Subject: Tracked pipe inspection crawler with cable reel

Hello,

We supply inspection gear to firms that build sewer service vans, and they fit it in their vehicles. We need a tracked crawler that carries a lifting pan-and-tilt camera through the pipe, and a motor-driven cable reel that one person can roll to the manhole. We expect to take 150 sets a year.

The crawler goes down level through a 600 mm manhole and works in round pipes from 400 mm bore. Between 500 and 750 mm the camera must be able to sit on the pipe's axis. Runs are 100 m from manholes up to 5 m deep, at 30 m/min, with ramps up to 30 degrees. The camera has to turn without end, tilt 120 degrees each way and send a live full-HD picture to an 11-inch tablet at the reel. Allow for 0.5 kg of laser profiler on the head.

Crawler and camera must be IP68 and work under 3 m of water. The reel stays on the street and only sees splashes. Vans stand outside in winter, so everything is stored down to -20 °C.

The system runs on a 48 V battery carried on the reel, and the crawler may draw up to 600 W. If the power fails, one person must still be able to wind the crawler back.

The crawler may weigh 25 kg and the whole set 70 kg. Without its tablet, the reel goes into a van bay 700 mm long, 450 mm wide and 500 mm high.

We can pay 12,000 euros a set. It will be built by a jobbing machine shop that works in small batches. Tooling must stay below 15,000 euros in all, and there are two fitters for assembly.

Regards,
Purchasing

# The design

## What pipe, ramp and cable ask

At 22 kg the crawler weighs 216 N. A 30° ramp takes 108 N of that. The cable weighs 10.3 kg per 120 m, so 100 m lying on the level drags about 42 N at a friction of 0.5. The tracks must therefore pull 150 N.

The tracks stand on a curved wall, touching it 130 mm from the middle. The pipe's axis is then 213 mm above the treads in a 500 mm bore and 352 mm in a 750 mm one. The camera must cover that range.

| Choice | Taken | Alternative | Why it loses |
|---|---|---|---|
| Cable voltage | 110 V | 48 V | Through 3 ohm, 48 V delivers at most 48²/(4 x 3) = 192 W; the hull needs 454 W at its peak |
| Track | Stock chain with rubber blocks | Endless rubber belt | Needs a mould for a loop over 1 m long; a block needs one small cavity |
| Driven axle | On top, 154 mm up | Front axle, 72 mm up | Its 58 mm housing would leave 43 mm below it, against 124 mm under the hull |
| Lift | Scissor | Parallelogram with the same 244 mm links | Moves the camera 144 mm lengthwise as it rises |
| Cable laying | Reversing screw driven by the drum | Own motor | Adds a motor, driver and encoder to the price |

## Tracks that leave the belly clear

Each track is a 10B-1 chain of 66 links running on four 20-tooth sprockets, with a block on every second link. A 24 V motor gives 0.108 N m. With a 35:1 gearhead and a 2:1 bevel pair, that is 0.108 x 35 x 0.78 x 2 x 0.95 = 5.6 N m. Rated at 5.5 N m on a 50.7 mm pitch radius, each track pulls 108 N, so the pair pulls 217 N against the 150 N needed. At 104 rpm the chain runs 33 m/min.

The drive shaft is 12 mm at its keys. At the 11 N m peak, the 9.5 mm left beside the keyway sees 65 MPa in shear. Two 6002 bearings carry it in the housing, and a 6900 carries its outer end.

The rear wheel sits in a sliding fork. Its die spring, pressed 2.5 mm at 293 N/mm, pushes with 730 N, against up to 434 N from the wheel's two chain runs at one track's 217 N peak.

## Raising the camera straight up

Links 244 mm long swing from 8° to 66° and raise the head by 190 mm, from 197 to 387 mm. The torque is highest when folded: 3.5 kg (3 kg estimated for deck and head, plus the profiler) x 9.81 x 0.242 m = 8.3 N m. A 22 mm gearmotor and a 28:1 worm drive give 0.016 x 100 x 0.60 x 28 x 0.38 = 10 N m.

The worm's lead angle is 4.8° and greased friction of 0.13 equals 7.4°, so the lift holds at rest without a brake; whether it creeps when the moving crawler shakes it is to be tested. For carrying, a latch ties the folded deck to the lid, and a hand under the deck doesn't load the worm.

## A head that turns without end and stays dry

The fork pans on two 6804 bearings round a hollow spindle, with a slip ring inside. Pan and tilt use the same 0.3 N m gearmotor, through 4:1 and 2:1 gears: 1.0 and 0.5 N m. A profiler with its centre 50 mm from the axes needs 0.25 N m. Stops limit the tilt to 135° each way.

Hull and head are charged with gas to 0.5 bar, more than the 0.3 bar of 3 m of water. Shafts leaving these rooms have an inward lip or an X-ring, so the charge stays in. Fixed joints have O-rings, flat gaskets or potting.

## A reel that keeps pace

The drum has a 130 mm core, 176 mm between flanges. The guide travels 164 mm and lays 20.5 turns of 8 mm cable a layer, so eight layers hold 100 m. Two more hold the rest and end at 290 mm, inside the 300 mm flanges. On the empty drum, 76 rpm winds 33 m/min, matching the crawler.

The drum turns the reversing screw through 20:30 teeth. With a 12 mm lead, the guide moves 8 mm a turn, one cable width.

The guide's plastic bushes lose their 0.07 mm press fit at about -14 °C. A collar and a barb hold them in colder storage.

The winch's pull is limited to 80 N, about half of what drags the braked reel. Without power, a knob frees its brake and a 125 mm crank turns the drum.

## Pieces, materials and processes

| Pieces | Material | Process and what it asks |
|---|---|---|
| Hull, lid, deck, fork, pod | 6061-T6 | Milled; the pod is turned first. Inside corners suit long cutters: 8.5 mm in the hull's deep main room |
| Track plates, reel side plates | 6061-T6 | Laser-cut, flat; small holes drilled, tapped or countersunk after |
| Lift links, tension forks, guard | 7075-T6 | Milled; guard laser-cut |
| Shafts, axles, pins | Stainless 303; drum shaft 304 | Turned from bar, the drum shaft from tube |
| Worm | 42CrMo4 | Turned from heat-treated bar |
| Head gears | Brass, stainless 303 | Turned and hobbed |
| Tread blocks, 9,900 a year | NBR on 304 plates, corundum grit in the tread | Plates blanked in a die; grit strewn into the cavity, rubber pressed round both |
| Bushes, cable rollers | Acetal; worm bush and lift sleeves bronze | Turned |
| Top panel, tray, socket panel | 5052-H32 | Laser-cut; the first two folded |
| Drive-side cover | ABS | Vacuum-formed, with 4° draft |

Only three pieces need forming tools of their own: block, block plate and cover. Many others need just a drilling jig. Motors, bearings, seals, chains, bevel gears, worm wheel, camera, slip rings, converters, casters and plugs are bought.

## Leads, assembly and service

The tether carries 110 V, a data pair, a pilot core and a screen. An insulation monitor cuts it off at a leak or an open plug. The hull encodes the video, and a modem at the reel passes it to the tablet by Wi-Fi. The head's lead follows the left links, with a loop at each pivot.

The hull is filled from the floor up: axles, motors, converter, boards. All leads inside the lid end in one socket, so the lid comes off whole once the head's lead is unplugged and unclipped from the hull. Lift, head and tracks follow; tread blocks go on last and change with one screw each. The camera slides out of the pod's front with the pod still in the fork. On the reel, a hatch reaches the cable's clamp and junction box.

## Check against the brief

| Target | Verdict |
|---|---|
| 150 sets a year, two fitters | To be tested in the first batch; no process depends on a larger volume |
| 600 mm manhole, level | Size met: the plan fits a circle of about 570 mm, or 580 mm with the tensioners fully out. It hangs from two eyes placed over its centre of mass; how level is to be tested, also with the profiler on |
| 400 mm bore | Met: standing on the wall, the guide discs come nearest to it, at 13 mm |
| Camera on axis, 500 to 750 mm | Met: needs 213 to 352 mm, has 197 to 387 mm |
| 100 m run, 5 m manhole | Met: 120 m less 2 m of turns kept on the drum and 5 m of depth leaves about 113 m |
| 30 m/min | Met by the drive: 33 m/min |
| 30° ramp | Pull met before friction, 217 N against 150 N; whether the 67 N left cover friction in the tracks and at the manhole's edge has to be measured. Grip missed with 100 m of cable: in a wide pipe it needs friction of 0.58, or 0.80 with 100 m of cable, doubtful on slime, and I count on 0.6. The blocks therefore have corundum grit in their tread, to be tested on slime |
| Endless pan, 120° tilt | Met: slip ring, 135° |
| Full HD on an 11-inch tablet | Camera 1920 x 1080, tablet stands on the reel; link to be tested over 120 m |
| 0.5 kg profiler | Torque met with its centre within 50 mm of the axes. Mount missed: it has to clear the fork through the whole tilt and leave the camera's window free, and for that I need the profiler's drawing from the buyer |
| IP68, 3 m; splashed reel | To be tested |
| -20 °C storage | Guide bushes held; the rest to be tested |
| 48 V battery, 600 W | Met: 5.2 A x 110 V = 572 W at the peak |
| Winding back by hand | Missed: on the level, a dead crawler on locked tracks whose gritted treads grip a dry wall at 1.0 drags at about 1.0 x 216 x 200/152 = 284 N between the slanting walls of a 400 mm bore, which takes up to 284 x 141/125 = 320 N at the crank on a full drum. Up a 30° ramp it takes (108 + 284 x cos 30°) x 141/125 = 399 N. Both are too much to keep up alone. The crank needs a 4:1 step-down, for 100 N plus friction, and a pawl that holds the drum; both have still to be laid out, for 50 N m at the drum's shaft. Rubbing round the bend at the pipe's mouth could double the pull, so a bought cable roller for that place goes with each set. Step-down, pawl and roller are to be tested. The reel must be lashed by its handle, with a strap that also goes with the set |
| 25 kg and 70 kg | Not shown yet: 22 and 67 kg by estimate, with 5 kg allowed for the cable roller and the strap. The 3 kg left in each must also carry what has still to be laid out: on the crawler the track guards, the motors' brakes, the longer front guard and the profiler's mount, and in the set the crank's step-down and pawl and the reel's pull-out handle too. Both are then to be weighed |
| Van bay | Met: 625 x 398 x 422 mm, casters at their worst and the supply lead tucked in |
| One person rolls the reel | Handle missed: the reel is about 40 kg on four 100 mm casters, but its handle is only 414 mm up, so everyone has to stoop. It needs a handle that pulls out to about 1 m and slides back within the van bay's height, which has still to be laid out. Rolling is then to be tried on a road |
| 12,000 euros; 15,000 for tooling | Not costed. Stock chain, flat laser-cut plates and only three forming tools serve both |

The tracks are open to fingers: that is a miss, and it can't stay. Guards must close the gaps where the chain meets its sprockets, within the 13 mm left in a 400 mm bore. Their shape has still to be worked out, because the rear wheel slides 14.5 mm and stones lift the chain between its wheels.

Above ground the controller lets the tracks only creep, and only while both thumbs hold keys on the tablet. Full speed comes once the operator confirms that the crawler stands in the pipe, and ends when the cable counter is back at that mark, or when the power fails, since the counter then misses what is wound in by hand.

Two weak spots stay open. The tracks have no brake, so on slopes shorted motors only slow the crawler to a creep: each drive motor needs a holding brake that falls in without power, and room for it in the hull has still to be found. The guard ends 1 mm behind the front lamps, so it protects the head from below and not from a flat wall: it must reach beyond the tilted pod, 295 mm ahead of the crawler's middle, and still pass the manhole.

The model that follows doesn't have the track guards, the motors' brakes, the longer front guard, the treads' grit, the profiler's mount, the crank's step-down and pawl or the reel's pull-out handle yet; crawler and reel aren't released without them. The cable roller and the strap are bought loose and not modelled.

design.py (build123d, millimetres) builds the pieces and their assembly, and ends with product, the parts list, where each made piece names the folder of its shop programs. Its other words: bodies: what moves as one, the first standing still; joins: how the copies of a body hold; joints: a tree, each at 0 in the pose drawn; stops: copies that meet at the end of a range; loops: pins that close a linkage; couples: gears, screws, belts and cables; springs: their two ends; cables: drawn only; order: each copy with the way it comes from, and how far; show: about six seconds of the product at work; along: threaded on before the wire is fixed; yearly: how many are made in a year; spec: the ratings, loads, sizes and flows of such a product; drives: what moves each axis; tools: tool points with their payload. Part 1 of 6:

FILE: design.py
"""Tracked CCTV pipe crawler with scissor lift and pan-and-tilt camera, and its motor cable reel."""

import math
from collections import defaultdict
from contextlib import contextmanager
from functools import cache

from build123d import *


# The crawler's frame: x forward, y to its left, z up from the floor. Lists of corners are (u, v) or (u, v, radius).

# ---------------------------------------------------------------- fits and standard parts
TIGHT = 0.02  # on a shaft that is pressed in
TURNED_TIGHT = 0.04  # the same, where it isn't ground
BUSH_TIGHT = 0.07  # on a plastic bush
SEAT = 0.008  # k5 on a shaft under a bearing, N7 in a housing that alone holds it
SLIP = 0.04  # off a shaft or spigot that slides in
GEAR_PLAY, WORM_PLAY, WHEEL_PLAY = 0.02, 0.06, 0.3  # off each tooth
LEAD_IN = 0.8  # on the diameter of a seat's mouth
GASKET, GASKET_GAP = 1, 0.8  # flat seals, free and squeezed
CLEAR = {2: 2.4, 2.5: 2.9, 3: 3.4, 4: 4.5, 5: 5.5, 6: 6.6}  # ISO 273 clearance holes
SUNK = 2.24  # ISO 10642 head over thread
CAP_HEAD = {2: 3.8, 2.5: 4.5, 3: 5.5, 4: 7, 5: 8.5, 6: 10}
BUTTON_HEAD = {2.5: 4.7, 3: 5.7, 4: 7.6, 5: 9.5, 6: 10.5}
BEARINGS = {"6900": (10, 22, 6), "6801": (12, 21, 5), "6001": (12, 28, 8), "6002": (15, 32, 9), "6804": (20, 32, 7), "6004": (20, 42, 12)}
KEYS = {12: (4, 4, 12, 2.5, 1.8), 20: (6, 6, 14, 3.5, 2.8), 25: (8, 7, 20, 4, 3.3)}  # DIN 6885 A by shaft: width, height, length, depth in shaft and in hub
SEALS = {"axle": (15, 26, 7), "idler": (12, 22, 4), "cap": (10, 18, 4), "lift": (12, 22, 5), "lift inner": (12, 18, 3)}
RING_CORD, RING_GROOVE, RING_DEPTH = 1.5, 2.1, 1.15  # O-rings, squeezed 23%
X_CORD, X_GROOVE, X_DEPTH, X_PLAY = 1.78, 2, 1.6, 0.2  # X-rings on slow shafts, squeezed 10%; they seal both ways
THIN_GROOVE, THIN_DEPTH = 1.4, 0.8  # O-rings of 1 mm, squeezed 20%
DOWEL_D = 2
# ISO 606 chains: pitch, roller, inner width, plate height, plate thickness
CHAIN_10B, CHAIN_06B, CHAIN_04C = (15.875, 10.16, 9.65, 14.7, 1.7), (9.525, 6.35, 5.72, 8.2, 1.3), (6.35, 3.3, 3.18, 6, 0.8)

# ---------------------------------------------------------------- tracks (offsets are from a track's middle, outward)
TRACK_Y, TRACK_TEETH, TRACK_LINKS = 117, 20, 66
AXLE_Z, FRONT_X, ROAD_X, REAR_X = 72, 171, 5, -171.4
DRIVE_X, DRIVE_Z = 84, 154
PITCH_R = CHAIN_10B[0] / 2 / math.sin(math.pi / TRACK_TEETH)
TOOTH_W = 8
BLOCK_L, BLOCK_W, BLOCK_BASE, BLOCK_CROWN, BLOCK_POCKET = 30, 37, 8, AXLE_Z - PITCH_R, (10, 14)  # heights above the chain's pins
WING_L, WING_W, WING_TOP, WING_BOSS, WING_COLLAR = 12, 30, BLOCK_BASE + CHAIN_10B[4], 6, 2  # the chain's attachment
INSERT_L, INSERT_T, INSERT_HOLES = 24, 1.5, [(a * 8, b * 9) for a in (-1, 1) for b in (-1, 1)]  # the steel in a tread block
BLOCK_SEAT = WING_TOP + INSERT_T
DISC_D, DISC_IN, DISC_OUT, DISC_HUB, DISC_SPIGOT, DISC_SCREW_R = 107, 10.5, 14, 64, 34, 24
IDLER_SHOULDER, IDLER_FLOAT, DISC_BOSS, DISC_BOSS_OUT = 4, 0.25, 30, 17.5
PLATE_IN, PLATE_T, PLATE_R, PLATE_REAR_X = 18, 4, 33, -166
PLATE_OUT = PLATE_IN + PLATE_T
POSTS = [(15, 152), (-105, 113)]
PLATE_HOLES = {4: [(140, 124), (-66, 124)], 3: [(71, 45), (103, 45)]}
CAP_D, CAP_SCREW_R, CAP_IN, CAP_OUT = 28, 18.5, 12, PLATE_OUT + 1.5
CAP_NOSE, SPROCKET_HUB, SPROCKET_SET = 7.5, 12, -8
SLIDE_H, SLIDE_AHEAD, SLIDE_OUT = 26, 3.5, PLATE_OUT + 0.2
SLIDE_BACK, FORK_NOSE, FORK_NOSE_R = 11, 7, 10  # 11 mm takes up 21 mm of chain, 2% of wear
FORK_BASE, FORK_FACE, FORK_SCREW_X, FORK_SCREW_Z, SPRING_SEAT = -117, -110, -124, 7, 1.5
SPRING_D, SPRING_L = 20, 22.5  # 25 long when free: 730 N
ANCHOR_X, ANCHOR_T, ANCHOR_SCREW_Z = -54, 10, 11
WINDOW_X, WINDOW_TOP = -60, 108
TIE_X, TIE_Z = (-98, -65), 46
STRUT_X, STRUT_Z = (-42, -18), 130

# ---------------------------------------------------------------- hull
HULL_REAR, HULL_FRONT, NOSE_X, HULL_Y, NOSE_Y = -165, 122, 136, 52, 27
HULL_BOTTOM, FLOOR_Z, SUMP_Z, RIM_Z, NOSE_FLOOR_Z = 124, 136, 131, 184, 161
ROOM_REAR, ROOM_FRONT, ROOM_Y, NOSE_ROOM_X, NOSE_ROOM_Y = -153, 112, 38, 128, 18.5
LID_CORD, LID_GROOVE, LID_GROOVE_DEPTH = 2, 2.7, 1.55
LID_SCREWS = [(x, s * 47) for x in (-158, -104, -50, 4, 54, 115) for s in (-1, 1)]
LID_FLANGE_Z, LID_TOP, SPINE_Y = 188.5, 194, 24
HOUSING_D, HOUSING_SPIGOT, HOUSING_IN, HOUSING_SCREW_R = 58, 38, 42, 23.5
HOUSING_OUT, OUTER_BEARING_Y = TRACK_Y - PLATE_OUT, 71
MOTOR_Y, MOTOR_X, MOTOR_D, MOTOR_SCREW_R, BULKHEAD_T, BULKHEAD_TOP = 19, 47, 32, 13, 13, 169
MOTOR_LENGTHS, LIFT_MOTOR_LENGTHS = (37, 72, 8), (32, 34, 7)  # gearhead, motor, encoder
MOTOR_L, LIFT_MOTOR_L = sum(MOTOR_LENGTHS), sum(LIFT_MOTOR_LENGTHS)
BULKHEAD_FRONT, FOOT_SCREW_Y, PINION_HUB_X, PINION_HUB_PLAY = MOTOR_X + BULKHEAD_T, 33.5, 50, 0.02
BEVEL_M, BEVEL_TEETH, BEVEL_FACE = 1.25, (16, 32), 7
SHAFT_END_Y, KEY_Y = 27, (35, TRACK_Y - 4)  # the keys of bevel wheel and sprocket
GUARD_T, GUARD_BAR, GUARD_X, GUARD_Y, GUARD_ROOT, GUARD_SCREWS = 5, 16, 288, 60, 116, [(126, -15), (126, 15)]
STRIP_Y, STRIP_W, STRIP_T, STRIP_Z, STRIP_SCREW_Z = 18.5, 9, 2, (130, 166), (136, 150)
SOCKET_AT, REAR_CAMERA_AT, VALVE_AT, HULL_SOCKET = (0, 152), (23, 168), (-23, 145), (-34, 172)
EYE_AT, EYE_D, EYE_T, EYE_SCREW_Z, EYE_CLIP_Z = (24, 201), 12, 4, 167, 178  # over the crawler's centre of mass
LEAD_D, CLIP_T, CLIP_ARM = 4.5, 1, 6.5  # the head lead and its clips
STACK_X, STACK_HALF, STANDOFF, BOARD_T = -110, 32, 16, 1.6
CONTROL_BOARD_Z = FLOOR_Z + STANDOFF
DRIVE_BOARD_Z = CONTROL_BOARD_Z + BOARD_T + STANDOFF  # its plugs lie above the drive motors
STACK_POSTS = [(STACK_X + a * STACK_HALF, b * STACK_HALF) for a in (-1, 1) for b in (-1, 1)]
CONVERTER_X, CONVERTER_EARS, MODEM_X, MODEM_EARS, ENCODER_X, ENCODER_EARS = -100.5, 33, -131, 24, -18, 23
LID_SOCKET_AT, LID_SOCKET, LID_SOCKET_EARS, LID_PLUG_L = (-57, 12), (8, 22, 6), 15, 10
SHUNT_AT, SHUNT, SHUNT_EARS = (43, 21), (16, 48, 11), 29
HULL_LUG, LUG_T, LUG_L = (-147.5, 20), 0.8, 12
POWER_CORE_D, SUPPLY_CORE_D = 1.6, 2.5  # FEP cores of 0.75 mm2 and 2.5 mm2

# ---------------------------------------------------------------- scissor lift
LIFT_X, LIFT_Z, LIFT_GAP, LIFT_SPAN, LIFT_RISE = 110, 200, 34, 242, 190
LINK_L = math.hypot(LIFT_SPAN, LIFT_GAP)
FOLDED = math.degrees(math.atan2(LIFT_GAP, LIFT_SPAN))
RAISED = math.degrees(math.asin((LIFT_GAP + LIFT_RISE) / LINK_L))
SLOT_REAR, SLOT_FRONT = LIFT_X - LIFT_SPAN, LIFT_X - LINK_L * math.cos(math.radians(RAISED))
LINK_T, LINK_H, LINK_END, INNER_Y, OUTER_Y, BOSS_Y, LINK_PAD = 7, 16, 18, 24.5, 32, 24.3, 4
PIN_D, PIN_END, BUSH_D, SQUARE = 8, 6, 12, 9
BOSS_REACH = 8  # the outer links' front bosses reach past the seals to the turret's sides, and place the lift shaft along its axis
OUTER_CLIPS, INNER_CLIP = (30, 65), 75  # from the front pivots
WORM_M, WORM_D, WORM_TEETH, WORM_L, WHEEL_D, WHEEL_W, TURRET_ROOM_Y = 1.25, 15, 28, 14, 38, 10, 9
WORM_Z = LIFT_Z - (WORM_D + WORM_M * WORM_TEETH) / 2
LIFT_KEY_L = 16
BRACKET_X, BRACKET_Y, BRACKET_SCREWS = (88, 127), 18, [(x, s * 14) for x in (100, 119) for s in (-1, 1)]
WORM_BUSH_X, WORM_BUSH_D, JOURNAL_D, THRUST_D, THRUST_T = 122, 9, 6, 12, 4.5
LIFT_MOTOR_EAR, LIFT_MOTOR_PILOT = 14.5, (18, 1.5)
WORM_BACK = BRACKET_X[0] + LIFT_MOTOR_PILOT[1] + THRUST_T
TURRET_X, TURRET_TOP = (86, NOSE_X), 223
RAIL_X, RAIL_W, RAIL_TOP = (-145.5, 25.5), 8, 210  # RAIL_X: at the rails' screws
GAS_FOOT, GAS_ARM, GAS_Y, LUG_SCREWS = (-50, 201), 50, 7, (-70, -62)
DECK_REAR, DECK_Y, DECK_BOTTOM, DECK_TOP, DECK_COVER_X = -160, 24, 224, 252, (-124, 118)
DECK_SCREWS = [(x, s * 19) for x in (-116, -42, 34, 110) for s in (-1, 1)]
TAIL_T, TAIL_SCREWS = 14, [(-151, 231), (-151, 244)]
TAIL = [(-146, 226), (-146, 252), (-168, 252, 10), (-180, 247, 4), (-190, 247, 3), (-195, 241, 4), (-222, 224.5, 4), (-236, 226, 4), (-248, 220, 2), (-237, 191, 3), (-203, 213, 4), (-193, 212, 4), (-178, 217, 6), (-170, 226, 4)]
DRAIN_SCREW = (-31, 246)
LATCH_AT, LATCH_PIN, LATCH_STROKE, LATCH_Y, LATCH_FOOT, LATCH_SCREWS = (-171, 237), 6, 6, (8, 22), (-164, -140, 6), [(-158, -5), (-146, -5)]

# ---------------------------------------------------------------- camera head (z from the pan axis)
HEAD_Z, LAMP_BACK, LAMP_FRONT, HEAD_PLATE_T = 197, 142, 155, 5
DECK_FRONT = LAMP_BACK - HEAD_PLATE_T
LAMP_HALF = [(24, -28, 4), (31, -39, 4), (45, -39, 4), (50, -32, 4), (50, 37, 3), (23, 63, 5)]
LAMP_ROOM_HALF = [(27, -24, 4), (33, -33, 3.2), (41, -33, 3.2), (41, 31, 4), (20, 52, 4)]
LAMP_LEDS = [(s * y, z) for y, z in ((19, 45), (38, 26), (38, -27)) for s in (-1, 1)]
LAMP_SCREWS = [(0, 58)] + [(s * y, z) for y, z in ((35, 45), (46.3, 14), (46.3, -13)) for s in (-1, 1)]
LAMP_POSTS = [(s * 29, z) for z in (13, -13) for s in (-1, 1)]
LENS_D, LAMP_FINS = 12, (-20, -10, 0, 10, 20, 30)
LAMP_FLOOR, LAMP_BOARD_X, HEAT_PAD_T, LENS_SEAT, LENS_FOOT, LENS_STEP = 149, 148.2, 1, 150, 9, 0.8
HEAD_PLATE_SCREWS, HEAD_SOCKET, HEAD_VALVE = [(s * 14, z) for z in (34, 47) for s in (-1, 1)], (36, 20), (35, -8)
HEAD_SOCKET_FLATS, HEAD_SOCKET_FLANGE, HEAD_SOCKET_RING = 13, 3, 9
SPINDLE_FLANGE, SPINDLE_X, SPINDLE_SCREW_R, SPINDLE_BORE, PAN_RING_X, PLUG_WAY = 34, (150, 189), 13.5, 12.5, 154, 13
HUB_X, HUB_SPIGOT, HUB_SCREW_R, PAN_BEARINGS = 156, 39, 22.5, (161, 178)
FORK_X, FORK_Y, FORK_Z, GAP_X, GAP_Y = (163, 274), 34, 26, 212, 21
ARM_ROOM_X, ARM_ROOM_Z, ARM_FLOOR = (168.5, 270), 17.5, 29
CHEEK_Y, CHEEK_FLAT, CHEEK_SLOPE, CHEEK_ROOM, CHEEK_SEAT = 42, 16, 30, 39.6, 36.6
CHEEK_SCREWS = [(166, 0)] + [(x, s * 21.5) for x in (176, 220, 265) for s in (-1, 1)]
HEAD_MOTOR_D, HEAD_MOTOR_LENGTHS, HEAD_MOTOR_SCREW = 16, (33, 25, 5), 5.5  # gearhead with its slip clutch, motor, encoder
HEAD_MOTOR_L, HEAD_MOTOR_ROOM = sum(HEAD_MOTOR_LENGTHS), HEAD_MOTOR_D + 0.5
MOTOR_WINDOW = 12  # in the fork, between the rooms of pan and tilt motor
PAN_M, PAN_TEETH, PAN_MOTOR_X, PAN_GEAR_X, PAN_MOTOR_WAY = 0.5, (18, 26, 72), 178.5, 169, 52  # the pan motor lies along the left arm
PAN_IDLER_X, PAN_IDLER_Y, PAN_MESH = PAN_GEAR_X + 0.3, PAN_M * sum(PAN_TEETH[1:]) / 2, PAN_M * sum(PAN_TEETH[:2]) / 2
PAN_PIN, PAN_PLATE_T, PAN_BLOCK_X, PAN_POCKET, PAN_EARS = (3, 16), 2, 185, (21, -4.5), [(180, -8), (188.5, -13.5)]
PAN_PIN_SEAT = PAN_PIN[0] - TIGHT  # the hardened dowel is bought to size, so its hole takes an undersize reamer
TILT_X, TILT_M, TILT_TEETH, TILT_GEAR_Y, GEAR_W, TILT_MOTOR_WAY = 254, 0.8, (18, 40, 36), 31.5, 3.5, 200  # the tilt motor lies across the fork
TILT_IDLER_X, TILT_MESH = TILT_X - TILT_M * sum(TILT_TEETH[1:]) / 2, TILT_M * sum(TILT_TEETH[:2]) / 2
TILT_PLATE_X, TILT_PLATE_T, TILT_PLATE_SCREWS = 185, 2, [(189, -13), (203, 8), (239, 10.5)]
TILT_RANGE, STOP_R, STOP_PIN, STOP_GROOVE, STOP_DEPTH = 135, 8, (3, 8), 3.4, 2.5  # the stop pin in the idler
JOURNAL, TILT_SEAL_Y, TILT_BEARING_Y, TILT_BOSS, WAVE_GAP = 12, 21.8, 25, 25, 0.6
PILOT_D, PILOT_L, TRUNNION_NECK, TRUNNION_THREAD, TRUNNION_BORE, TRUNNION_END, TILT_RING_Y, POD_DOWEL_R = JOURNAL - 0.02, 1.8, 8, (9, 0.75), 6.6, 32.4, 21, 3.5
DOWEL_SLOT, DOWEL_FLOAT, GLAND_LEAD_IN = (DOWEL_D + 0.02, 3.2), 0.15, 0.6  # the gear's dowel drives the pod by the sides of a radial slot
WIRE_WAY, WIRE_WAY_D, WIRE_GROOVE, WIRE_GROOVE_DEPTH, TIP_WIRE = (193, -2.8), 9, 3.4, 4, (26.6, 10.5)
HEAD_BOARD_X, HEAD_BOARD_Y, HEAD_BOARD_SCREWS = (211, 243, 269), 33, [(215, -12.5), (247, -13.2), (265, 12.8)]
POD_D, POD_Y, POD_FLAT, POD_SEAM = 82, 20, 32, 14
POD_ROOM, POD_ROOM_X, POD_LEDGE, POD_DOWELS = (21, 13), (-26, 26), 8, [(s * 32, 0) for s in (-1, 1)]
CAMERA, CAMERA_X, CAMERA_SOCKET = (14, 11.5), (-25, 22), (-11, 4)
RIM_SCREWS, RIM_SEAT = [(a * 32, b * 11) for a in (-1, 1) for b in (-1, 1)], 19.5
GLASS, GLASS_RING, BEZEL_SCREW_Z, CAMERA_SCREW_Z = (24, 27.6, 3), 19, 17, 17.5
GLASS_SEAT = POD_FLAT - GLASS[2] - 0.05
TIP_X, TIP_Y, TIP_LED_Y, TIP_FLOOR, TIP_PLUG_X, TIP_GROOVES = 289, 43, 31.5, 283, 279, (276, 281)
TIP_WIRE_D, TIP_SCREWS = 2.8, [(26.5, -17.5), (26.5, 17.5)]

# ---------------------------------------------------------------- reel (x = 0 at its front edge, y = 0 in its middle)
REEL_AT, REEL_TURN = (358, 440, 0), -21
REEL_L, REEL_TOP, REEL_IN, REEL_T = 520, 402, 126, 5
REEL_OUT = REEL_IN + REEL_T
PROFILE, PROFILE_CORE, PROFILE_Z, PROFILE_X = 30, 5, 127, (-15, -75, -445, -505)
PROFILE_UNDER, RAIL_TAP = PROFILE_Z - PROFILE / 2, 20
REEL_PLATE = [(0, PROFILE_UNDER, 3), (0, 157, 2), (-11, 163, 3), (-11, 169, 3), (0, 174, 2), (0, 229, 6), (-38, 231, 8), (-38, 321, 8), (-5, 323, 6), (-5, 353, 4), (-52, REEL_TOP, 4),
              (-REEL_L, REEL_TOP, 6), (-REEL_L, PROFILE_UNDER, 3), (-405, PROFILE_UNDER, 4), (-372, 46, 5), (-99, 46, 5), (-34, PROFILE_UNDER, 4)]
CASTER_X, CASTER_Y, CASTER_D, CASTER_BOLT_Y, CASTER_T = (-45, -475), 93, 100, 21, 3
CASTER_TRAIL = 30  # the rear pair swivels and has brakes
BAR, BAR_SCREW_Y, TOP_BARS, TRAY_BARS, SHEET_T, SHEET_R = 16, 100, (-62, -505), (-230, -362), 1.5, 2
TOP_BAR_Z, TRAY_BAR_Z, TIE_ROD_AT, TIE_ROD_D = REEL_TOP - SHEET_T - BAR / 2, 58, (-18, 354), 12
TOP_PANEL = [(-519, 312), (-519, REEL_TOP - SHEET_T / 2), (-52, REEL_TOP - SHEET_T / 2), (-6, 353)]  # middle of the sheet
TRAY = [(-100, 236), (-100, TRAY_BAR_Z + (BAR + SHEET_T) / 2), (-376, TRAY_BAR_Z + (BAR + SHEET_T) / 2)]
PANEL_Y, STOP_AT = REEL_IN - 0.5, (90, 350)
HANDLE_D, HANDLE_WALL, HANDLE_Y, HANDLE_X, HANDLE_R, STRAP_T = 16, 1.5, 133, (-524, -8), 45, 4
HANDLE_Z = REEL_TOP + STRAP_T + HANDLE_D / 2
TABLET_APEX, TABLET_FEET, TABLET_W = (-307, 548), (-326, -243), 246
COVER = [(-62, 385, 16), (-507, 385, 16), (-507, 143, 16), (-240, 143, 40), (-62, 222, 20)]
COVER_WALL, COVER_SHOULDER, COVER_DEPTH, COVER_DRAFT, COVER_BEVEL, COVER_FLANGE, COVER_R = 2.7, 74, 92, 4, 20, 13, 9
COVER_LEAN = COVER_SHOULDER * math.tan(math.radians(COVER_DRAFT))
COVER_RIBS, COVER_FRONT_RIBS, RIB_W, RIB_H, RIB_FLANK = [-285 + 86 * k for k in range(-2, 3)], (255, 357), 8, 1.4, 6
COVER_SCREWS = [(-106 - 79 * k, 392) for k in range(5)] + [(-490, 392), (-55, 347), (-55, 267), (-121, 188.2), (-192, 156.7), (-264, 136), (-343, 136), (-422, 136), (-514, 200), (-514, 330)]
SOCKET_PANEL, REEL_SOCKET_AT, RESET_AT, SWITCH_AT = (-172, -114, 72, 147), (-147, 97), (-127, 97), (-140, 127)
BOND_SCREWS = [(-186, 78), (-108, 78)]
SOCKET_SCREWS = [(x, z) for x in (-167, -119) for z in (77, 142)]
DRUM_X, DRUM_Z, DRUM_Y, DRUM_D, CORE_D, CORE_WALL, FLANGE_T, WOUND_D, TETHER_D = -290, 240, 88, 300, 130, 3, 3, 262, 8
DRUM_SCREW_R, DRUM_HUB_T, DRUM_KEY_Y, DRUM_BEARING_Y, DRUM_SHAFT_Y, DRUM_HOUSING_R = 50, 12, 92, 110, (-169, 136), 29
TAIL_R, TAIL_RUN, CLAMP_X, CLAMP_W, CLAMP_H, CLAMP_SLIT, CLAMP_SQUEEZE = (CORE_D + TETHER_D) / 2, 20, (-54, -26), 28, 11.5, 0.5, 1  # the tether's inner end
JUNCTION_AT, JUNCTION, JUNCTION_EARS, JUNCTION_EAR_T, DRUM_BORE, DRUM_LEAD_D = (-95, -30), (64, 36, 24), 23, 2.5, 10, 9
BOX_GLAND_D, BOX_GLAND_L, BOX_GLAND_X, BOX_GLAND_Z = 12, 12, 22, 9  # the junction box's M8 glands, for leads of 2.5 to 5 mm
POWER_LEAD_D, SIGNAL_LEAD_D, ROTOR_BORE = 4, 3, 8  # the reel slip ring's leads, 2 x 0.75 mm2 and 4 x 0.14 mm2, and their way out of its rotor
DRUM_LEAD_GAP, DRUM_BEND_R, DRUM_BEND_OUT = 0.2, 13, 1.5  # they lie side by side, and swing wide into the drum shaft's cross hole
HATCH, HATCH_LAP, HATCH_T = (-425, -340, 190, 310), 11, 2
CRANK_AT, CRANK_L, CRANK_SQUARE, CRANK_HUB, CRANK_T, CRANK_GRIP = (-295, 110), 125, 14, (28, 22), 8, (22, 80)
WINCH_AT, WINCH_D, WINCH_LENGTHS, WINCH_SCREW_R, WINCH_SLIDE = (-470, 349.5), 60, (60, 90, 25), 22.5, 3  # the winch slides each way to set its chain
WINCH_L, RELEASE_Y = sum(WINCH_LENGTHS), 36
DRUM_TEETH, DRUM_LINKS, DRUM_CHAIN_Y, WIND_TEETH, WIND_LINKS, WIND_CHAIN_Y = (12, 38), 70, -142, (20, 30), 88, -157
WIND_X, WIND_Z, WIND_D, WIND_LEAD, WIND_HOUSING_R = -104.5, 314, 16, 12, 16
GUIDES_AT, GUIDE_D, GUIDE_BUSH_D = [(-90, 366), (-170, 366)], 20, 24  # 105 MPa in the front rod when 290 N hang over the front roller
GUIDE_COLLAR, GUIDE_BARB, GUIDE_NOSE, GUIDE_END_PLAY = (27, 2), (24.6, 1), (23.6, 2), 0.2  # the guide bush's ends: diameter, length
CARRIAGE_Y, CARRIAGE_TRAVEL, BLOCK_Y, SIDE_T = 20, 82, 18, 4
CARRIAGE_X, CARRIAGE_Z, CARRIAGE_SCREWS = (-123, -80), (297, 352), [(-86, 303), (-98, 343), (-117, 335)]
BLOCK_FRONT, BRIDGE_X, BRIDGE_TOP, NOTCH_X = -74, (-186, -43), 382, -85
METER_AT, METER_D, MAGNET_R, TOP_ROLLER_AT, TOP_ROLLER_D = (-52, 254), 80, 20, (10, 316), 36
METER_TREAD, METER_RIM = METER_D - 8, 16.5
PINCH_D, PINCH_W, PINCH_PIVOT, PINCH_RANGE, PINCH_TAIL = 24, 14, (-22, 322), (-2, 10), (-80, 324, 330)
PINCH_AT = (METER_AT[0], METER_AT[1] + (METER_TREAD + PINCH_D) / 2 + TETHER_D)
PINCH_SPRING, PINCH_SPRING_Z = (1.2, 9.6, 33), PINCH_TAIL[2] - 1.5  # 45 long when free: 30 N on the tether
FRAME_Z, FRAME_Y, FRAME_SCREWS = (235, 249), 43, [(-29, 242), (-17, 242)]
UPRIGHT_X, UPRIGHT_Y, UPRIGHT_D, UPRIGHT_H = 14, 28, 44, 46
FRONT_ROLLER_AT, FRONT_ROLLER_Y = (53, 242), 36
SLIP_RING_Y, SLIP_FOOT_Z = -172, 160
BATTERY_X, BATTERY_Z, BATTERY_SCREWS, BATTERY_PLUG = (-510, -446), (PROFILE_Z + PROFILE / 2, 300), [(-478, 175), (-478, 275)], (-108, 200)
SUPPLY_LEAD_D = 5.8  # the 48 V leads, 2 x 2.5 mm2
REEL_BOARD_AT, REEL_BOARD, BOOST_AT, MONITOR_AT, ROUTER_AT, CONTACTOR_AT = (-447, 193), (100, 80), (-160, 250), (-295, 350), (-215, 345), (-482, 268)
REEL_SOCKETS = {"supply": (43, -20), "contactor": (43, -1), "boost": (43, 20), "winch": (-6, 34), "brake": (-45, 22), "encoder": (-45, 4), "payout": (-45, -14), "modem": (-28, -35),
                "monitor": (-11, -35), "switch": (32, -35), "stop": (35, 35), "reset": (27, 35), "coil": (17, 35)}
REEL_POSTS = [(REEL_BOARD_AT[0] + a * (REEL_BOARD[0] / 2 - 5), REEL_BOARD_AT[1] + b * (REEL_BOARD[1] / 2 - 5)) for a in (-1, 1) for b in (-1, 1)]

# ================================================================ sketches and features
X, Y, Z = Vector(1, 0, 0), Vector(0, 1, 0), Vector(0, 0, 1)
ADD, CUT, KEEP = Mode.ADD, Mode.SUBTRACT, Mode.INTERSECT
BELOW = (Align.CENTER, Align.CENTER, Align.MAX)
SIDES = (-1, 1)


def polar(r, degrees, about=(0, 0)):
    return about[0] + r * math.cos(math.radians(degrees)), about[1] + r * math.sin(math.radians(degrees))


def circle_of(count, r, first=0, about=(0, 0)):
    return [polar(r, first + 360 * k / count, about) for k in range(count)]


def bearing_to(a, b):
    return math.degrees(math.atan2(b[1] - a[1], b[0] - a[0]))


def facing(at, way, across=None):
    """The place at a point whose z runs along way and whose x runs along across."""
    way = Vector(way)
    return Plane(Vector(at), across or (X if abs(way.X) < 0.999 else Y), way).location


def path(corners, closed=True):
    """Lines through the corners, rounded where a corner has a radius."""
    points, edges, ends = [Vector(c[0], c[1]) for c in corners], [], []
    for k, corner in enumerate(corners):
        here = points[k]
        if len(corner) < 3 or not corner[2]:
            ends.append((here, None, here))
            continue
        back, ahead = (points[k - 1] - here).normalized(), (points[(k + 1) % len(points)] - here).normalized()
        half = math.acos(back.dot(ahead)) / 2
        leg = corner[2] / math.tan(half)
        ends.append((here + back * leg, here + (back + ahead).normalized() * (corner[2] / math.sin(half) - corner[2]), here + ahead * leg))
    for k, (start, middle, end) in enumerate(ends):
        if middle is not None:
            edges.append(Edge.make_three_point_arc(start, middle, end))
        onward = ends[(k + 1) % len(ends)][0]
        if (closed or k + 1 < len(ends)) and (onward - end).length > 1e-6:
            edges.append(Edge.make_line(end, onward))
    return Wire(edges)


def face_up(wire):
    face = Face(wire)
    return face if face.normal_at().Z > 0 else -face


def outline(corners):
    return face_up(path(corners))


def rect(u0, u1, v0, v1, r=0):
    return outline([(u0, v0, r), (u1, v0, r), (u1, v1, r), (u0, v1, r)])


def disc(d, at=(0, 0)):
    return Face(Wire.make_circle(d / 2, Plane((*at, 0))))


def hexagon(flats):
    return outline(circle_of(6, flats / math.sqrt(3)))


def around(centres, r):
    """The band round circles of one radius, given counter-clockwise."""
    edges = []
    for k, here in enumerate(centres):
        onward = centres[(k + 1) % len(centres)]
        arrive, leave = bearing_to(centres[k - 1], here) - 90, bearing_to(here, onward) - 90
        edges += [Edge.make_three_point_arc(polar(r, arrive, here), polar(r, arrive + (leave - arrive) % 360 / 2, here), polar(r, leave, here)),
                  Edge.make_line(polar(r, leave, here), polar(r, leave, onward))]
    return face_up(Wire(edges))


def slot(a, b, width):
    return around([a, b], width / 2)


def both_halves(half):
    """Corners of the +u half, bottom to top, and their mirror image."""
    return [*half, *[(-c[0], *c[1:]) for c in reversed(half)]]


def grown(corners, by, closed=True):
    """Corners moved to the right of their direction: outward, if they run counter-clockwise."""
    out = []
    for k, corner in enumerate(corners):
        arrive, leave = bearing_to(corners[k - 1], corner), bearing_to(corner, corners[(k + 1) % len(corners)])
        if not closed:
            arrive, leave = (leave if k == 0 else arrive), (arrive if k == len(corners) - 1 else leave)
        turn = (leave - arrive + 180) % 360 - 180
        at = polar(by / math.cos(math.radians(turn / 2)), arrive + turn / 2 - 90, corner)
        out.append((*at, corner[2] + math.copysign(1, turn) * by) if len(corner) > 2 else at)
    return out


def strip(line, t, r):
    """The section of bent sheet, from its middle line and inside radius."""
    line = [line[0], *[(*p, r + t / 2) for p in line[1:-1]], line[-1]]
    return outline(grown(line, t / 2, False) + grown(line, -t / 2, False)[::-1])


def prism(sketch, axis, start, end, mode=ADD):
    """Extrudes a plan (x, y) along Z, a side view (x, z) along Y or a front view (y, z) along X."""
    plane = Plane.YZ.offset(start) if axis is X else Plane.XZ.offset(-start) if axis is Y else Plane.XY.offset(start)
    faces = [plane * f for s in (sketch if isinstance(sketch, list) else [sketch]) for f in s.faces()]
    extrude(faces, abs(end - start), dir=axis * math.copysign(1, end - start), mode=mode)


def on(axis, level, points):
    """Points of a view, at that level of its axis."""
    return [(level, u, v) if axis is X else (u, level, v) if axis is Y else (u, v, level) for u, v in points]


def holes(points, way, d, depth, sink=0):
    """Holes that open toward way; sink is the width of a 90 degree countersink or lead-in."""
    with Locations(*[facing(p, way) for p in points]):
        Cylinder(d / 2, depth, align=BELOW, mode=CUT)
        if sink:
            Cone(d / 2, sink / 2, (sink - d) / 2, align=BELOW, mode=CUT)


def sunk_holes(points, way, thread, depth):
    holes(points, way, CLEAR[thread], depth, SUNK * thread)


def seats(points, way, d, depth):
    """Bores with a lead-in, for what is pressed or slid in."""
    holes(points, way, d, depth, round(d + LEAD_IN, 1))


def turned(steps, edge=0.4, mode=ADD):
    """Revolves (diameter, z) corners about Z; square outside corners get a chamfer."""
    points, corners = [Vector(d / 2, z) for d, z in steps], []
    sense = sum(a.cross(b).Z for a, b in zip(points, points[1:] + points[:1]))
    for k, here in enumerate(points):
        back, ahead = points[k - 1] - here, points[(k + 1) % len(points)] - here
        size = min(edge, 0.4 * back.length, 0.4 * ahead.length)
        if here.X and size > 0.1 and abs(back.dot(ahead)) < 1e-6 and ahead.cross(back).Z * sense > 0:
            corners += [here + back.normalized() * size, here + ahead.normalized() * size]
        else:
            corners.append(here)
    revolve(Plane.XZ * outline([(c.X, c.Y) for c in corners]), Axis.Z, mode=mode)


def stepped(bore, start, *steps):
    """Corners of a shaft or hub from z = start: each step is (diameter, z at its end)."""
    corners, z = [(bore, start)], start
    for d, end in steps:
        corners += [(d, z), (d, end)]
        z = end
    return corners + [(bore, z)]


def tooth_half(module, teeth, r, backlash):
    """Half the angle, in degrees, that a 20 degree involute tooth covers at radius r."""
    pitch_r, pressure = module * teeth / 2, math.radians(20)
    roll = math.acos(min(pitch_r * math.cos(pressure) / r, 1))
    return math.degrees((math.pi * module / 2 - backlash) / (2 * pitch_r) + math.tan(pressure) - pressure - math.tan(roll) + roll)


def gear_outline(module, teeth, backlash):
    """A spur gear with a tooth on +x."""
    pitch_r = module * teeth / 2
    tip, root = pitch_r + module, pitch_r - 1.25 * module
    low = max(root, pitch_r * math.cos(math.radians(20)))
    flank = [(r, tooth_half(module, teeth, r, backlash)) for r in (low, (low + tip) / 2, tip)]
    foot, edges = flank[0][1], []
    for k in range(teeth):
        a, step = 360 * k / teeth, 360 / teeth
        rise, fall = [polar(r, a - h) for r, h in flank], [polar(r, a + h) for r, h in flank[::-1]]
        edges += [Edge.make_three_point_arc(*rise), Edge.make_three_point_arc(rise[2], polar(tip, a), fall[0]), Edge.make_three_point_arc(*fall),
                  Edge.make_three_point_arc(polar(root, a + foot), polar(root, a + step / 2), polar(root, a + step - foot))]
        if low > root:
            edges += [Edge.make_line(polar(root, a - foot), rise[0]), Edge.make_line(fall[2], polar(root, a + foot))]
    return face_up(Wire.combine(edges)[0])


def meshing(angle, teeth, way, mate):
    """The angle of a tooth of the mate that lies toward way from a gear with a tooth at angle."""
    return way + 180 - (0.5 - (way - angle) * teeth / 360) % 1 * 360 / mate


def pitch_radius(chain, teeth):
    return chain[0] / 2 / math.sin(math.pi / teeth)


def sprocket_outline(chain, teeth):
    """ISO 606 teeth with the wide gap form, a roller's seat on +x."""
    roller, centre = chain[1], (pitch_radius(chain, teeth), 0)
    seat, flank, opening = 0.505 * roller + 0.069 * roller ** (1 / 3), 0.008 * roller * (teeth**2 + 180), 180 - (120 - 90 / teeth) / 2
    tip = centre[0] + 0.24 * roller
    hub = polar(seat + flank, opening, centre)
    far = math.hypot(*hub)
    top = polar(tip, bearing_to((0, 0), hub) - math.degrees(math.acos((far**2 + tip**2 - flank**2) / (2 * far * tip))))
    start = polar(seat, opening, centre)
    side = [start, polar(flank, bearing_to(hub, ((start[0] + top[0]) / 2, (start[1] + top[1]) / 2)), hub), top]
    side, edges = [(math.hypot(*p), bearing_to((0, 0), p)) for p in side], []
    for k in range(teeth):
        a, step = 360 * k / teeth, 360 / teeth
        fall, rise = [polar(r, a - t) for r, t in side[::-1]], [polar(r, a + t) for r, t in side]
        edges += [Edge.make_three_point_arc(*fall), Edge.make_three_point_arc(fall[2], polar(centre[0] - seat, a), rise[0]), Edge.make_three_point_arc(*rise),
                  Edge.make_three_point_arc(rise[2], polar(tip, a + step / 2), polar(tip, a + step - side[2][1]))]
    return face_up(Wire(edges))


def chain_run(chain, links, wheels, first):
    """Pins of a chain round wheels (x, z, teeth), counter-clockwise, from one at the angle first on the first wheel; and the angle of a pin on each wheel."""
    radii, pairs = [pitch_radius(chain, w[2]) for w in wheels], [(k, (k + 1) % len(wheels)) for k in range(len(wheels))]
    leave = [bearing_to(wheels[a], wheels[b]) - math.degrees(math.acos((radii[a] - radii[b]) / math.dist(wheels[a][:2], wheels[b][:2]))) for a, b in pairs]
    runs = [(polar(radii[a], leave[a], wheels[a]), polar(radii[b], leave[a], wheels[b])) for a, b in pairs]
    wraps = [(leave[k] - leave[k - 1]) % 360 * w[2] / 360 for k, w in enumerate(wheels)]
    pitch = sum(math.dist(*run) for run in runs) / (links - sum(wraps))
    lead = (first - leave[-1]) % 360 * wheels[0][2] / 360
    pins, angles, s = [], [], lead % 1
    for k, (wheel, (a, b)) in enumerate(zip(wheels, runs)):
        angles.append(leave[k - 1] + s * 360 / wheel[2])
        while s < wraps[k]:
            pins.append(polar(radii[k], leave[k - 1] + s * 360 / wheel[2], wheel))
            s += 1
        s -= wraps[k]
        while s < math.dist(a, b) / pitch:
            pins.append(polar(s * pitch, bearing_to(a, b), a))
            s += 1
        s -= math.dist(a, b) / pitch
    return pins[int(lead):] + pins[:int(lead)], angles


def link_plate(a, b, height):
    """The waisted plate of a chain link between two pins."""
    way, middle, r = bearing_to(a, b), ((a[0] + b[0]) / 2, (a[1] + b[1]) / 2), height / 2
    ends = [polar(r, way + 55, a), polar(r, way - 55, a), polar(r, way - 125, b), polar(r, way + 125, b)]
    middles = [polar(r, way + 180, a), polar(0.72 * r, way - 90, middle), polar(r, way, b), polar(0.72 * r, way + 90, middle)]
    return face_up(Wire([Edge.make_three_point_arc(ends[k], middles[k], ends[(k + 1) % 4]) for k in range(4)]))


def chain_links(chain, pins):
    """Rollers and plates in the plan; the first link is an outer one."""
    _, roller, inner, height, t = chain
    links = list(zip(pins, pins[1:] + pins[:1]))
    prism([disc(roller, p) for p in pins], Z, -inner / 2, inner / 2)
    for s in SIDES:
        prism([link_plate(a, b, height) for a, b in links[1::2]], Z, s * inner / 2, s * (inner / 2 + t))
        prism([link_plate(a, b, 0.92 * height) for a, b in links[::2]], Z, s * (inner / 2 + t), s * (inner / 2 + 2 * t))


TRACK_PINS, TRACK_ANGLES = chain_run(CHAIN_10B, TRACK_LINKS, [(DRIVE_X, DRIVE_Z, TRACK_TEETH), (REAR_X, AXLE_Z, TRACK_TEETH), (FRONT_X, AXLE_Z, TRACK_TEETH)], 90)
TRACK_PINS = TRACK_PINS[-1:] + TRACK_PINS[:-1]
OUTER_LINKS = [(((a[0] + b[0]) / 2, (a[1] + b[1]) / 2), bearing_to(a, b)) for a, b in zip(TRACK_PINS[::2], TRACK_PINS[1::2])]
DRUM_PINS, DRUM_ANGLES = chain_run(CHAIN_06B, DRUM_LINKS, [(DRUM_X, DRUM_Z, DRUM_TEETH[1]), (*WINCH_AT, DRUM_TEETH[0])], 0)
WIND_PINS, WIND_ANGLES = chain_run(CHAIN_04C, WIND_LINKS, [(DRUM_X, DRUM_Z, WIND_TEETH[0]), (WIND_X, WIND_Z, WIND_TEETH[1])], 180)


# ================================================================ standard parts, modelled simply
CLIP_RISE = LEAD_D / 2 + CLIP_T + 0.1


@cache
def make_screw(standard, d, length):
    r, tip = d / 2, 0.12 * d
    shank = [(0, -length), (r - tip, -length), (r, tip - length)]
    if standard == "ISO4762":
        top, head = d, [(r, 0), (CAP_HEAD[d] / 2, 0), (CAP_HEAD[d] / 2, 0.9 * d), (0.45 * CAP_HEAD[d], d)]
    elif standard == "ISO7380":
        top, head = 0.55 * d, [(r, 0), (BUTTON_HEAD[d] / 2, 0), (BUTTON_HEAD[d] / 2, 0.08 * d), (0.42 * BUTTON_HEAD[d], 0.3 * d), (0.24 * BUTTON_HEAD[d], 0.55 * d)]
    elif standard == "ISO7380-2":
        top, head = 0.55 * d, [(r, 0), (2.35 * r, 0), (2.35 * r, 0.2 * d), (0.42 * BUTTON_HEAD[d], 0.3 * d), (0.24 * BUTTON_HEAD[d], 0.55 * d)]
    elif standard == "ISO10642":
        top, head = 0, [(r, r - SUNK * r), (SUNK * r, 0)]
    else:
        top, head = 0, [(r, 0)]
    with BuildPart() as screw:
        revolve(Plane.XZ * outline([*shank, *head, (0, top)]), Axis.Z)
        prism(hexagon({"ISO4762": 0.8, "ISO4026": 0.5}.get(standard, 0.6) * d), Z, top, top - 0.45 * d, CUT)
    return screw.part


@cache
def make_ring(bore, outside, width, edge=0.3):
    with BuildPart() as ring:
        turned(stepped(bore, 0, (outside, width)), edge)
    return ring.part


@cache
def make_nut(thread, flats, height):
    with BuildPart() as nut:
        prism(hexagon(flats), Z, 0, height)
        turned([(thread, 0), (flats, 0), (1.2 * flats, 0.06 * flats), (1.2 * flats, height - 0.06 * flats), (flats, height), (thread, height)], mode=KEEP)
    return nut.part


def make_inner_ring(size):
    bore, outside, width = BEARINGS[size]
    return make_ring(bore, bore + 0.32 * (outside - bore), width)


def make_outer_ring(size):
    bore, outside, width = BEARINGS[size]
    race = bore + 0.32 * (outside - bore) + 0.1
    with BuildPart() as ring:
        turned([(race, 0.3), (outside - 4, 0.3), (outside - 4, 0), (outside, 0), (outside, width), (outside - 4, width), (outside - 4, width - 0.3), (race, width - 0.3)], 0.3)
    return ring.part


def make_lip_seal(use):
    bore, outside, width = SEALS[use]
    with BuildPart() as seal:
        turned([(bore + 1, 0), (outside, 0), (outside, width), (outside - 2, width), (outside - 2, 1), (bore + 2, 1), (bore + 2, 0.8 * width), (bore + 0.4, 0.8 * width), (bore - 0.2, 0.6 * width)], 0.3)
    return seal.part


def make_o_ring(bore, cord):
    with BuildPart() as ring:
        Torus((bore + cord) / 2, cord / 2)
    return ring.part


def make_x_ring(shaft):
    """As fitted: its four lobes press 0.08 into shaft and groove."""
    lobe, half = 0.35, X_CORD / 2
    inner, outer = shaft / 2 - 0.08 + lobe, shaft / 2 + X_DEPTH + 0.08 - lobe
    with BuildPart() as ring:
        with BuildSketch(Plane.XZ) as section:
            add(rect(inner - 0.1, outer + 0.1, lobe - half - 0.1, half - lobe + 0.1))
            add([disc(2 * lobe, (r, s * (half - lobe))) for r in (inner, outer) for s in SIDES])
        revolve(section.sketch, Axis.Z)
    return ring.part

def make_wave_washer():
    """As fitted."""
    t, crest = 0.2, WAVE_GAP - 0.2
    wave = [(-9, 0), (-6, 0), (-1.5, crest), (1.5, crest), (6, 0), (9, 0)]
    with BuildPart() as washer:
        prism(outline(wave + [(u, v + t) for u, v in wave[::-1]]), Y, -9, 9)
        prism(disc(15) - disc(JOURNAL + 0.2), Z, 0, WAVE_GAP, KEEP)
    return washer.part


def make_bonding_lug():
    """A serrated ring terminal; its lead leaves along x."""
    with BuildPart() as lug:
        prism([disc(8), rect(0, LUG_L, -1.8, 1.8)], Z, 0, LUG_T)
        prism(disc(3.6, (0, 1.8)), X, LUG_L - 5, LUG_L)
        holes([(0, 0, LUG_T)], Z, 4.3, LUG_T)
    return lug.part


def key_radii(d):
    """From the axis of a shaft to its key's underside, to the key's top, and to the top of the hub's keyway."""
    _, height, _, in_shaft, in_hub = KEYS[d]
    return d / 2 - in_shaft, d / 2 - in_shaft + height, d / 2 + in_hub


def key_outline(d, z, play=0, length=None):
    width, length = KEYS[d][0], length or KEYS[d][2]
    return slot((0, z + (width - length) / 2), (0, z + (length - width) / 2), width - play)


def make_key(d, length=None):
    """It lies on the +x side of a shaft along z."""
    with BuildPart() as key:
        prism(key_outline(d, 0, SLIP, length), X, *key_radii(d)[:2])
    return key.part


def key_seat(d, z, length=None):
    prism(key_outline(d, z, 0, length), X, key_radii(d)[0], d / 2 + 1, CUT)


def keyway(d, start, end):
    prism(rect(0, key_radii(d)[2], -KEYS[d][0] / 2, KEYS[d][0] / 2), Z, start, end, CUT)


def make_threaded(thread, length, bore, *steps):
    """A fitting whose thread runs from z = 0 to -length, with its (diameter, z) steps above."""
    with BuildPart() as fitting:
        turned(stepped(bore, -length, (thread, 0), *steps), 0.6)
    return fitting.part


def make_gland(thread, length, flats, height, bore):
    with BuildPart() as gland:
        turned(stepped(bore, -length, (thread, 0), (flats - 0.5, 0.25 * height), (1.1 * flats, height)), 1.5)
        prism(hexagon(flats) - disc(bore), Z, 0, 0.16 * height)
    return gland.part


def make_plain(*steps, start=0, bore=0, edge=0.5):
    with BuildPart() as piece:
        turned(stepped(bore, start, *steps), edge)
    return piece.part


def make_cable_clip():
    """A P-clip on z = 0 with its screw at the origin; the lead runs along x."""
    loop = LEAD_D + 0.1 + 2 * CLIP_T
    with BuildPart() as clip:
        prism(outline([(-3.2, -3.2, 3), (3.2, -3.2, 3), (3.2, CLIP_ARM), (-3.2, CLIP_ARM)]), Z, 0, CLIP_T)
        prism(disc(loop, (CLIP_ARM, CLIP_RISE)), X, -3.2, 3.2)
        prism(disc(LEAD_D + 0.1, (CLIP_ARM, CLIP_RISE)), X, -3.2, 3.2, CUT)
        holes([(0, 0, CLIP_T)], Z, 3.2, CLIP_T)
    return clip.part


def make_coil_spring(wire, outside, length):
    """As fitted, with nine turns and ground ends."""
    r = (outside - wire) / 2
    with BuildPart() as spring:
        add(Solid.sweep(Plane.XZ * disc(wire, (r, 0)), Wire([Edge.make_helix(length / 9, length, r)]), is_frenet=True))
        prism(disc(outside + 2), Z, 0, length, KEEP)
    return spring.part


def make_thrust_race():
    """The washer that turns with the shaft, and the balls in their cage."""
    return make_plain((THRUST_D - 0.2, THRUST_T - 1.5), bore=JOURNAL_D, edge=0.2)


def make_thrust_seat():
    return make_plain((THRUST_D, THRUST_T), start=THRUST_T - 1.45, bore=JOURNAL_D + 0.2, edge=0.2)


def make_standoff(height):
    """M3, male below and female above."""
    with BuildPart() as post:
        prism(hexagon(5.5), Z, 0, height)
        turned(stepped(0, -4.8, (3, 0)), 0.3)
        holes([(0, 0, height)], Z, 3, 6.5)
    return post.part


def make_module(length, width, height, ears, ear_t=2):
    """A potted module with two M3 ears along y."""
    with BuildPart() as module:
        prism(rect(-length / 2, length / 2, -width / 2, width / 2, 2), Z, 0, height)
        prism(slot((0, -ears), (0, ears), 8), Z, 0, ear_t)
        holes([(0, s * ears, ear_t) for s in SIDES], Z, CLEAR[3], ear_t)
    return module.part


def make_gearmotor(d, lengths, pilot, shaft, taps, thread, depth):
    """lengths: of planetary head, motor and encoder; the mounting face is on z = 0."""
    with BuildPart() as motor:
        turned(stepped(0, -sum(lengths), (d - 2, -sum(lengths[:2])), (d - 0.4, -lengths[0]), (d, 0), pilot))
        holes([(0, 0, pilot[1])], Z, shaft + 0.1, pilot[1] + 1.5 * shaft)
        if taps:
            holes(on(Z, 0, taps), Z, thread, depth)
    return motor.part


def make_motor_shaft(d, length, flat=0, key=0):
    with BuildPart() as shaft:
        turned(stepped(0, 0.2 - 1.5 * d, (d - 0.02, length)), 0.3)
        if key:
            key_seat(d, key)
        else:
            prism(rect(d / 2 - 0.5, d, -d, d), Z, length - flat, length, CUT)
    return shaft.part


DRIVE_TAPS, HEAD_TAPS, WINCH_TAPS = circle_of(4, MOTOR_SCREW_R, 45), circle_of(2, HEAD_MOTOR_SCREW), circle_of(4, WINCH_SCREW_R, 45)


def make_lift_motor():
    with BuildPart() as motor:
        add(make_gearmotor(22, LIFT_MOTOR_LENGTHS, LIFT_MOTOR_PILOT, 6, [], 0, 0))
        prism(rect(-BRACKET_Y, BRACKET_Y, -8.5, 8.5, 3) - disc(8), Z, -3, 0)
        holes([(s * LIFT_MOTOR_EAR, 0, 0) for s in SIDES], Z, CLEAR[3], 3)
    return motor.part


RELEASE_TAP = [(depth + 1 - WINCH_D / 2, 0, -REEL_IN - RELEASE_Y) for depth in (0, 8)]


def make_winch_motor():
    with BuildPart() as motor:
        add(make_gearmotor(WINCH_D, WINCH_LENGTHS, (30, 3), 12, WINCH_TAPS, 5, 10))
        holes(RELEASE_TAP[:1], -X, 6, 8)
    return motor.part


def bevel_gear(teeth, mate, hub, hub_end, bore):
    """A straight bevel gear with its apex at the origin and a tooth on +x."""
    cone, r = math.atan2(teeth, mate), BEVEL_M * teeth / 2
    virtual, small = r / math.cos(cone), 1 - BEVEL_FACE * math.sin(cone) / r

    def heel(height, side):
        half = math.radians(tooth_half(BEVEL_M, teeth / math.cos(cone), virtual + height, 0.2)) * abs(side)
        up = (virtual + height) * math.cos(half) - virtual
        return Vector(r + up * math.cos(cone), side * (virtual + height) * math.sin(half), BEVEL_M * mate / 2 - up * math.sin(cone))

    heights = [BEVEL_M * h for h in (-1.6, -0.6, 0, 0.5, 1)]
    section = [heel(h, 1) for h in heights] + [heel(h, -1) for h in heights[::-1]]
    tooth = Solid.make_loft([Wire.make_polygon([p * f for p in section]) for f in (1, small)], ruled=True)
    toe, back = heel(-1.25 * BEVEL_M, 0) * (small - 0.02), heel(-1.25 * BEVEL_M, 0) * 1.02
    turned([(bore, toe.Z), (2 * toe.X, toe.Z), (2 * back.X, back.Z), (2 * back.X, back.Z + 1.5), (hub, back.Z + 1.5), (hub, hub_end), (bore, hub_end)], 0)
    with PolarLocations(0, teeth):
        add(tooth)


def make_bevel_pinion():
    """Its hub runs in a bearing of its own, which takes the teeth's side load and thrust."""
    with BuildPart() as pinion:
        bevel_gear(*BEVEL_TEETH, 14.6, DRIVE_X - BULKHEAD_FRONT, 0)
        turned(stepped(0, DRIVE_X - BULKHEAD_FRONT - 1, (BEARINGS["6801"][0] - PINION_HUB_PLAY, DRIVE_X - PINION_HUB_X)))
        prism(disc(6) - rect(2.52, 4, -3, 3), Z, 0, DRIVE_X - MOTOR_X, CUT)  # a D bore, for the flat of the motor's shaft
    return pinion.part


def make_bevel_wheel():
    with BuildPart() as wheel:
        bevel_gear(*BEVEL_TEETH[::-1], 24, HOUSING_IN - MOTOR_Y - 0.5, 12)
        turned(stepped(12, 20, (19, HOUSING_IN - MOTOR_Y)))
        keyway(12, 0, 30)
        holes([(12, 0, KEY_Y[0] - MOTOR_Y)], X, 4, 6)
    return wheel.part


WING_THREAD = (BLOCK_BASE - WING_COLLAR, BLOCK_SEAT - 0.2)


def make_track_chain():
    """10B-1, drawn in the side view, with a tapped wing over each outer link."""
    inside, t = CHAIN_10B[2] / 2 + CHAIN_10B[4], CHAIN_10B[4]
    with BuildPart() as wing:
        prism(rect(-WING_L / 2, WING_L / 2, -WING_TOP, -BLOCK_BASE), Z, -WING_W / 2, WING_W / 2)
        prism(disc(WING_BOSS), Y, -WING_THREAD[0], -WING_THREAD[1])
        for s in SIDES:
            prism(rect(-3, 3, -BLOCK_BASE, -3), Z, s * inside, s * (inside + t))
            prism([disc(5, (e * CHAIN_10B[0] / 2, 0)) for e in SIDES], Z, s * (inside + t - 0.5), s * (inside + t + 1.4))
        holes([(0, -BLOCK_SEAT, 0)], -Y, 4, BLOCK_SEAT - WING_THREAD[0])
    with BuildPart() as chain:
        chain_links(CHAIN_10B, TRACK_PINS)
        with Locations(*[Location((*middle, 0), way) for middle, way in OUTER_LINKS]):
            add(wing.part)
    return chain.part


def make_roller_chain(chain, pins):
    with BuildPart() as loop:
        chain_links(chain, pins)
    return loop.part


def make_stock_sprocket(chain, teeth, bore, hub, hub_end, keyed=False):
    """A sprocket with a short hub; its M4 set screw and its keyway are on +x."""
    half = 0.45 * chain[2]
    with BuildPart() as sprocket:
        prism(sprocket_outline(chain, teeth) - disc(bore), Z, -half, half)
        turned(stepped(bore, half, (hub, hub_end)), 0)
        holes([(hub / 2, 0, SPROCKET_SCREW_Z)], X, 4, hub / 2)
        if keyed:
            keyway(bore, -half, hub_end)
    return sprocket.part


# ================================================================ tracks
def tread_plate_outline():
    return rect(-INSERT_L / 2, INSERT_L / 2, -WING_W / 2, WING_W / 2, 2) - [disc(3, p) for p in INSERT_HOLES]


def make_tread_plate():
    """Bonded into the block, whose rubber runs through its small holes; the screw clamps it on the chain's wing."""
    with BuildPart() as plate:
        prism(tread_plate_outline(), Z, WING_TOP, BLOCK_SEAT)
        holes([(0, 0, BLOCK_SEAT)], Z, WING_BOSS + 0.2, INSERT_T)
    return plate.part


def make_tread_block():
    """z runs outward from the chain's pins, x along the chain."""
    u, v = BLOCK_POCKET[0] / 2, BLOCK_POCKET[1] / 2
    with BuildPart() as block:
        prism(outline(both_halves([(BLOCK_L / 2, BLOCK_BASE), (BLOCK_L / 2 - 0.8, BLOCK_CROWN - 1.2), (8, BLOCK_CROWN)])), Y, -BLOCK_W / 2, BLOCK_W / 2)
        prism(outline(both_halves([(BLOCK_W / 2, BLOCK_BASE), (BLOCK_W / 2 - 0.4, 16.5), (13, BLOCK_CROWN + 0.5)])), X, -BLOCK_L, BLOCK_L, KEEP)
        prism(rect(-u, u, -v, v, 1), Z, BLOCK_SEAT, BLOCK_CROWN, CUT)
        prism(rect(-WING_L / 2, WING_L / 2, -WING_W / 2, WING_W / 2), Z, BLOCK_BASE, WING_TOP, CUT)
        prism(tread_plate_outline(), Z, WING_TOP, BLOCK_SEAT, CUT)
    return block.part


def make_drive_sprocket():
    with BuildPart() as sprocket:
        prism(sprocket_outline(CHAIN_10B, TRACK_TEETH) - disc(50), Z, -TOOTH_W / 2, TOOTH_W / 2)
        turned([(12, -SPROCKET_HUB), (40, -SPROCKET_HUB), (40, -TOOTH_W / 2), (76, -TOOTH_W / 2), (76, TOOTH_W / 2), (62, 9), (40, 11), (CAP_D + 1, 11), (CAP_D + 1, CAP_NOSE - 0.5), (12, CAP_NOSE - 0.5)])
        keyway(12, -SPROCKET_HUB, CAP_IN)
        holes([(20, 0, SPROCKET_SET)], X, 4, 13)
    return sprocket.part


def make_idler_sprocket():
    with BuildPart() as sprocket:
        prism(sprocket_outline(CHAIN_10B, TRACK_TEETH) - disc(DISC_SPIGOT), Z, -TOOTH_W / 2, TOOTH_W / 2)
        holes(on(Z, TOOTH_W / 2, circle_of(4, DISC_SCREW_R)), Z, 4, TOOTH_W)
    return sprocket.part


def make_guide_disc():
    """It holds a bearing and, in a boss behind the track's plate, a lip seal."""
    _, outside, width = BEARINGS["6001"]
    _, seal_d, seal_w = SEALS["idler"]
    shoulder, seal_seat = IDLER_SHOULDER + width + IDLER_FLOAT, DISC_BOSS_OUT - seal_w
    with BuildPart() as guide:
        turned([(outside - SEAT, 1), (DISC_SPIGOT - SLIP, 1), (DISC_SPIGOT - SLIP, TOOTH_W / 2), (DISC_HUB, TOOTH_W / 2), (DISC_HUB, DISC_IN), (DISC_D, DISC_IN), (DISC_D, DISC_OUT), (DISC_BOSS, DISC_OUT),
                (DISC_BOSS, DISC_BOSS_OUT), (seal_d, DISC_BOSS_OUT), (seal_d, seal_seat), (seal_d - 2, seal_seat), (seal_d - 2, shoulder), (outside - SEAT, shoulder)], 0.5)
        sunk_holes(on(Z, DISC_OUT, circle_of(2, DISC_SCREW_R)), Z, 4, DISC_OUT)
    return guide.part


def tapped_ends(half, thread, depth):
    for s in SIDES:
        holes([(0, 0, s * half)], Z * s, thread, depth)


def make_idler_axle():
    with BuildPart() as axle:
        turned(stepped(0, -PLATE_IN, (12 + SEAT, -IDLER_SHOULDER), (15.5, IDLER_SHOULDER), (12 + SEAT, PLATE_IN)))
        tapped_ends(PLATE_IN, 6, 11.5)
    return axle.part


def make_rod(d, half, thread, depth):
    """A post, pin or tie rod, tapped at both ends."""
    with BuildPart() as rod:
        turned(stepped(0, -half, (d, half)))
        tapped_ends(half, thread, depth)
    return rod.part


def make_plate_post():
    return make_rod(12, PLATE_IN, 6, 11.5)


ANCHOR_SCREWS, TIE_SCREWS = [(ANCHOR_X, AXLE_Z + s * ANCHOR_SCREW_Z) for s in SIDES], [(x, TIE_Z) for x in TIE_X]
CAP_SCREWS, HOUSING_SCREWS = circle_of(4, CAP_SCREW_R, 0, (DRIVE_X, DRIVE_Z)), circle_of(4, HOUSING_SCREW_R, 45, (DRIVE_X, DRIVE_Z))
FIXED_AXLES, STRUT_SCREWS = [(FRONT_X, AXLE_Z), (ROAD_X, AXLE_Z)], [(x, STRUT_Z) for x in STRUT_X]
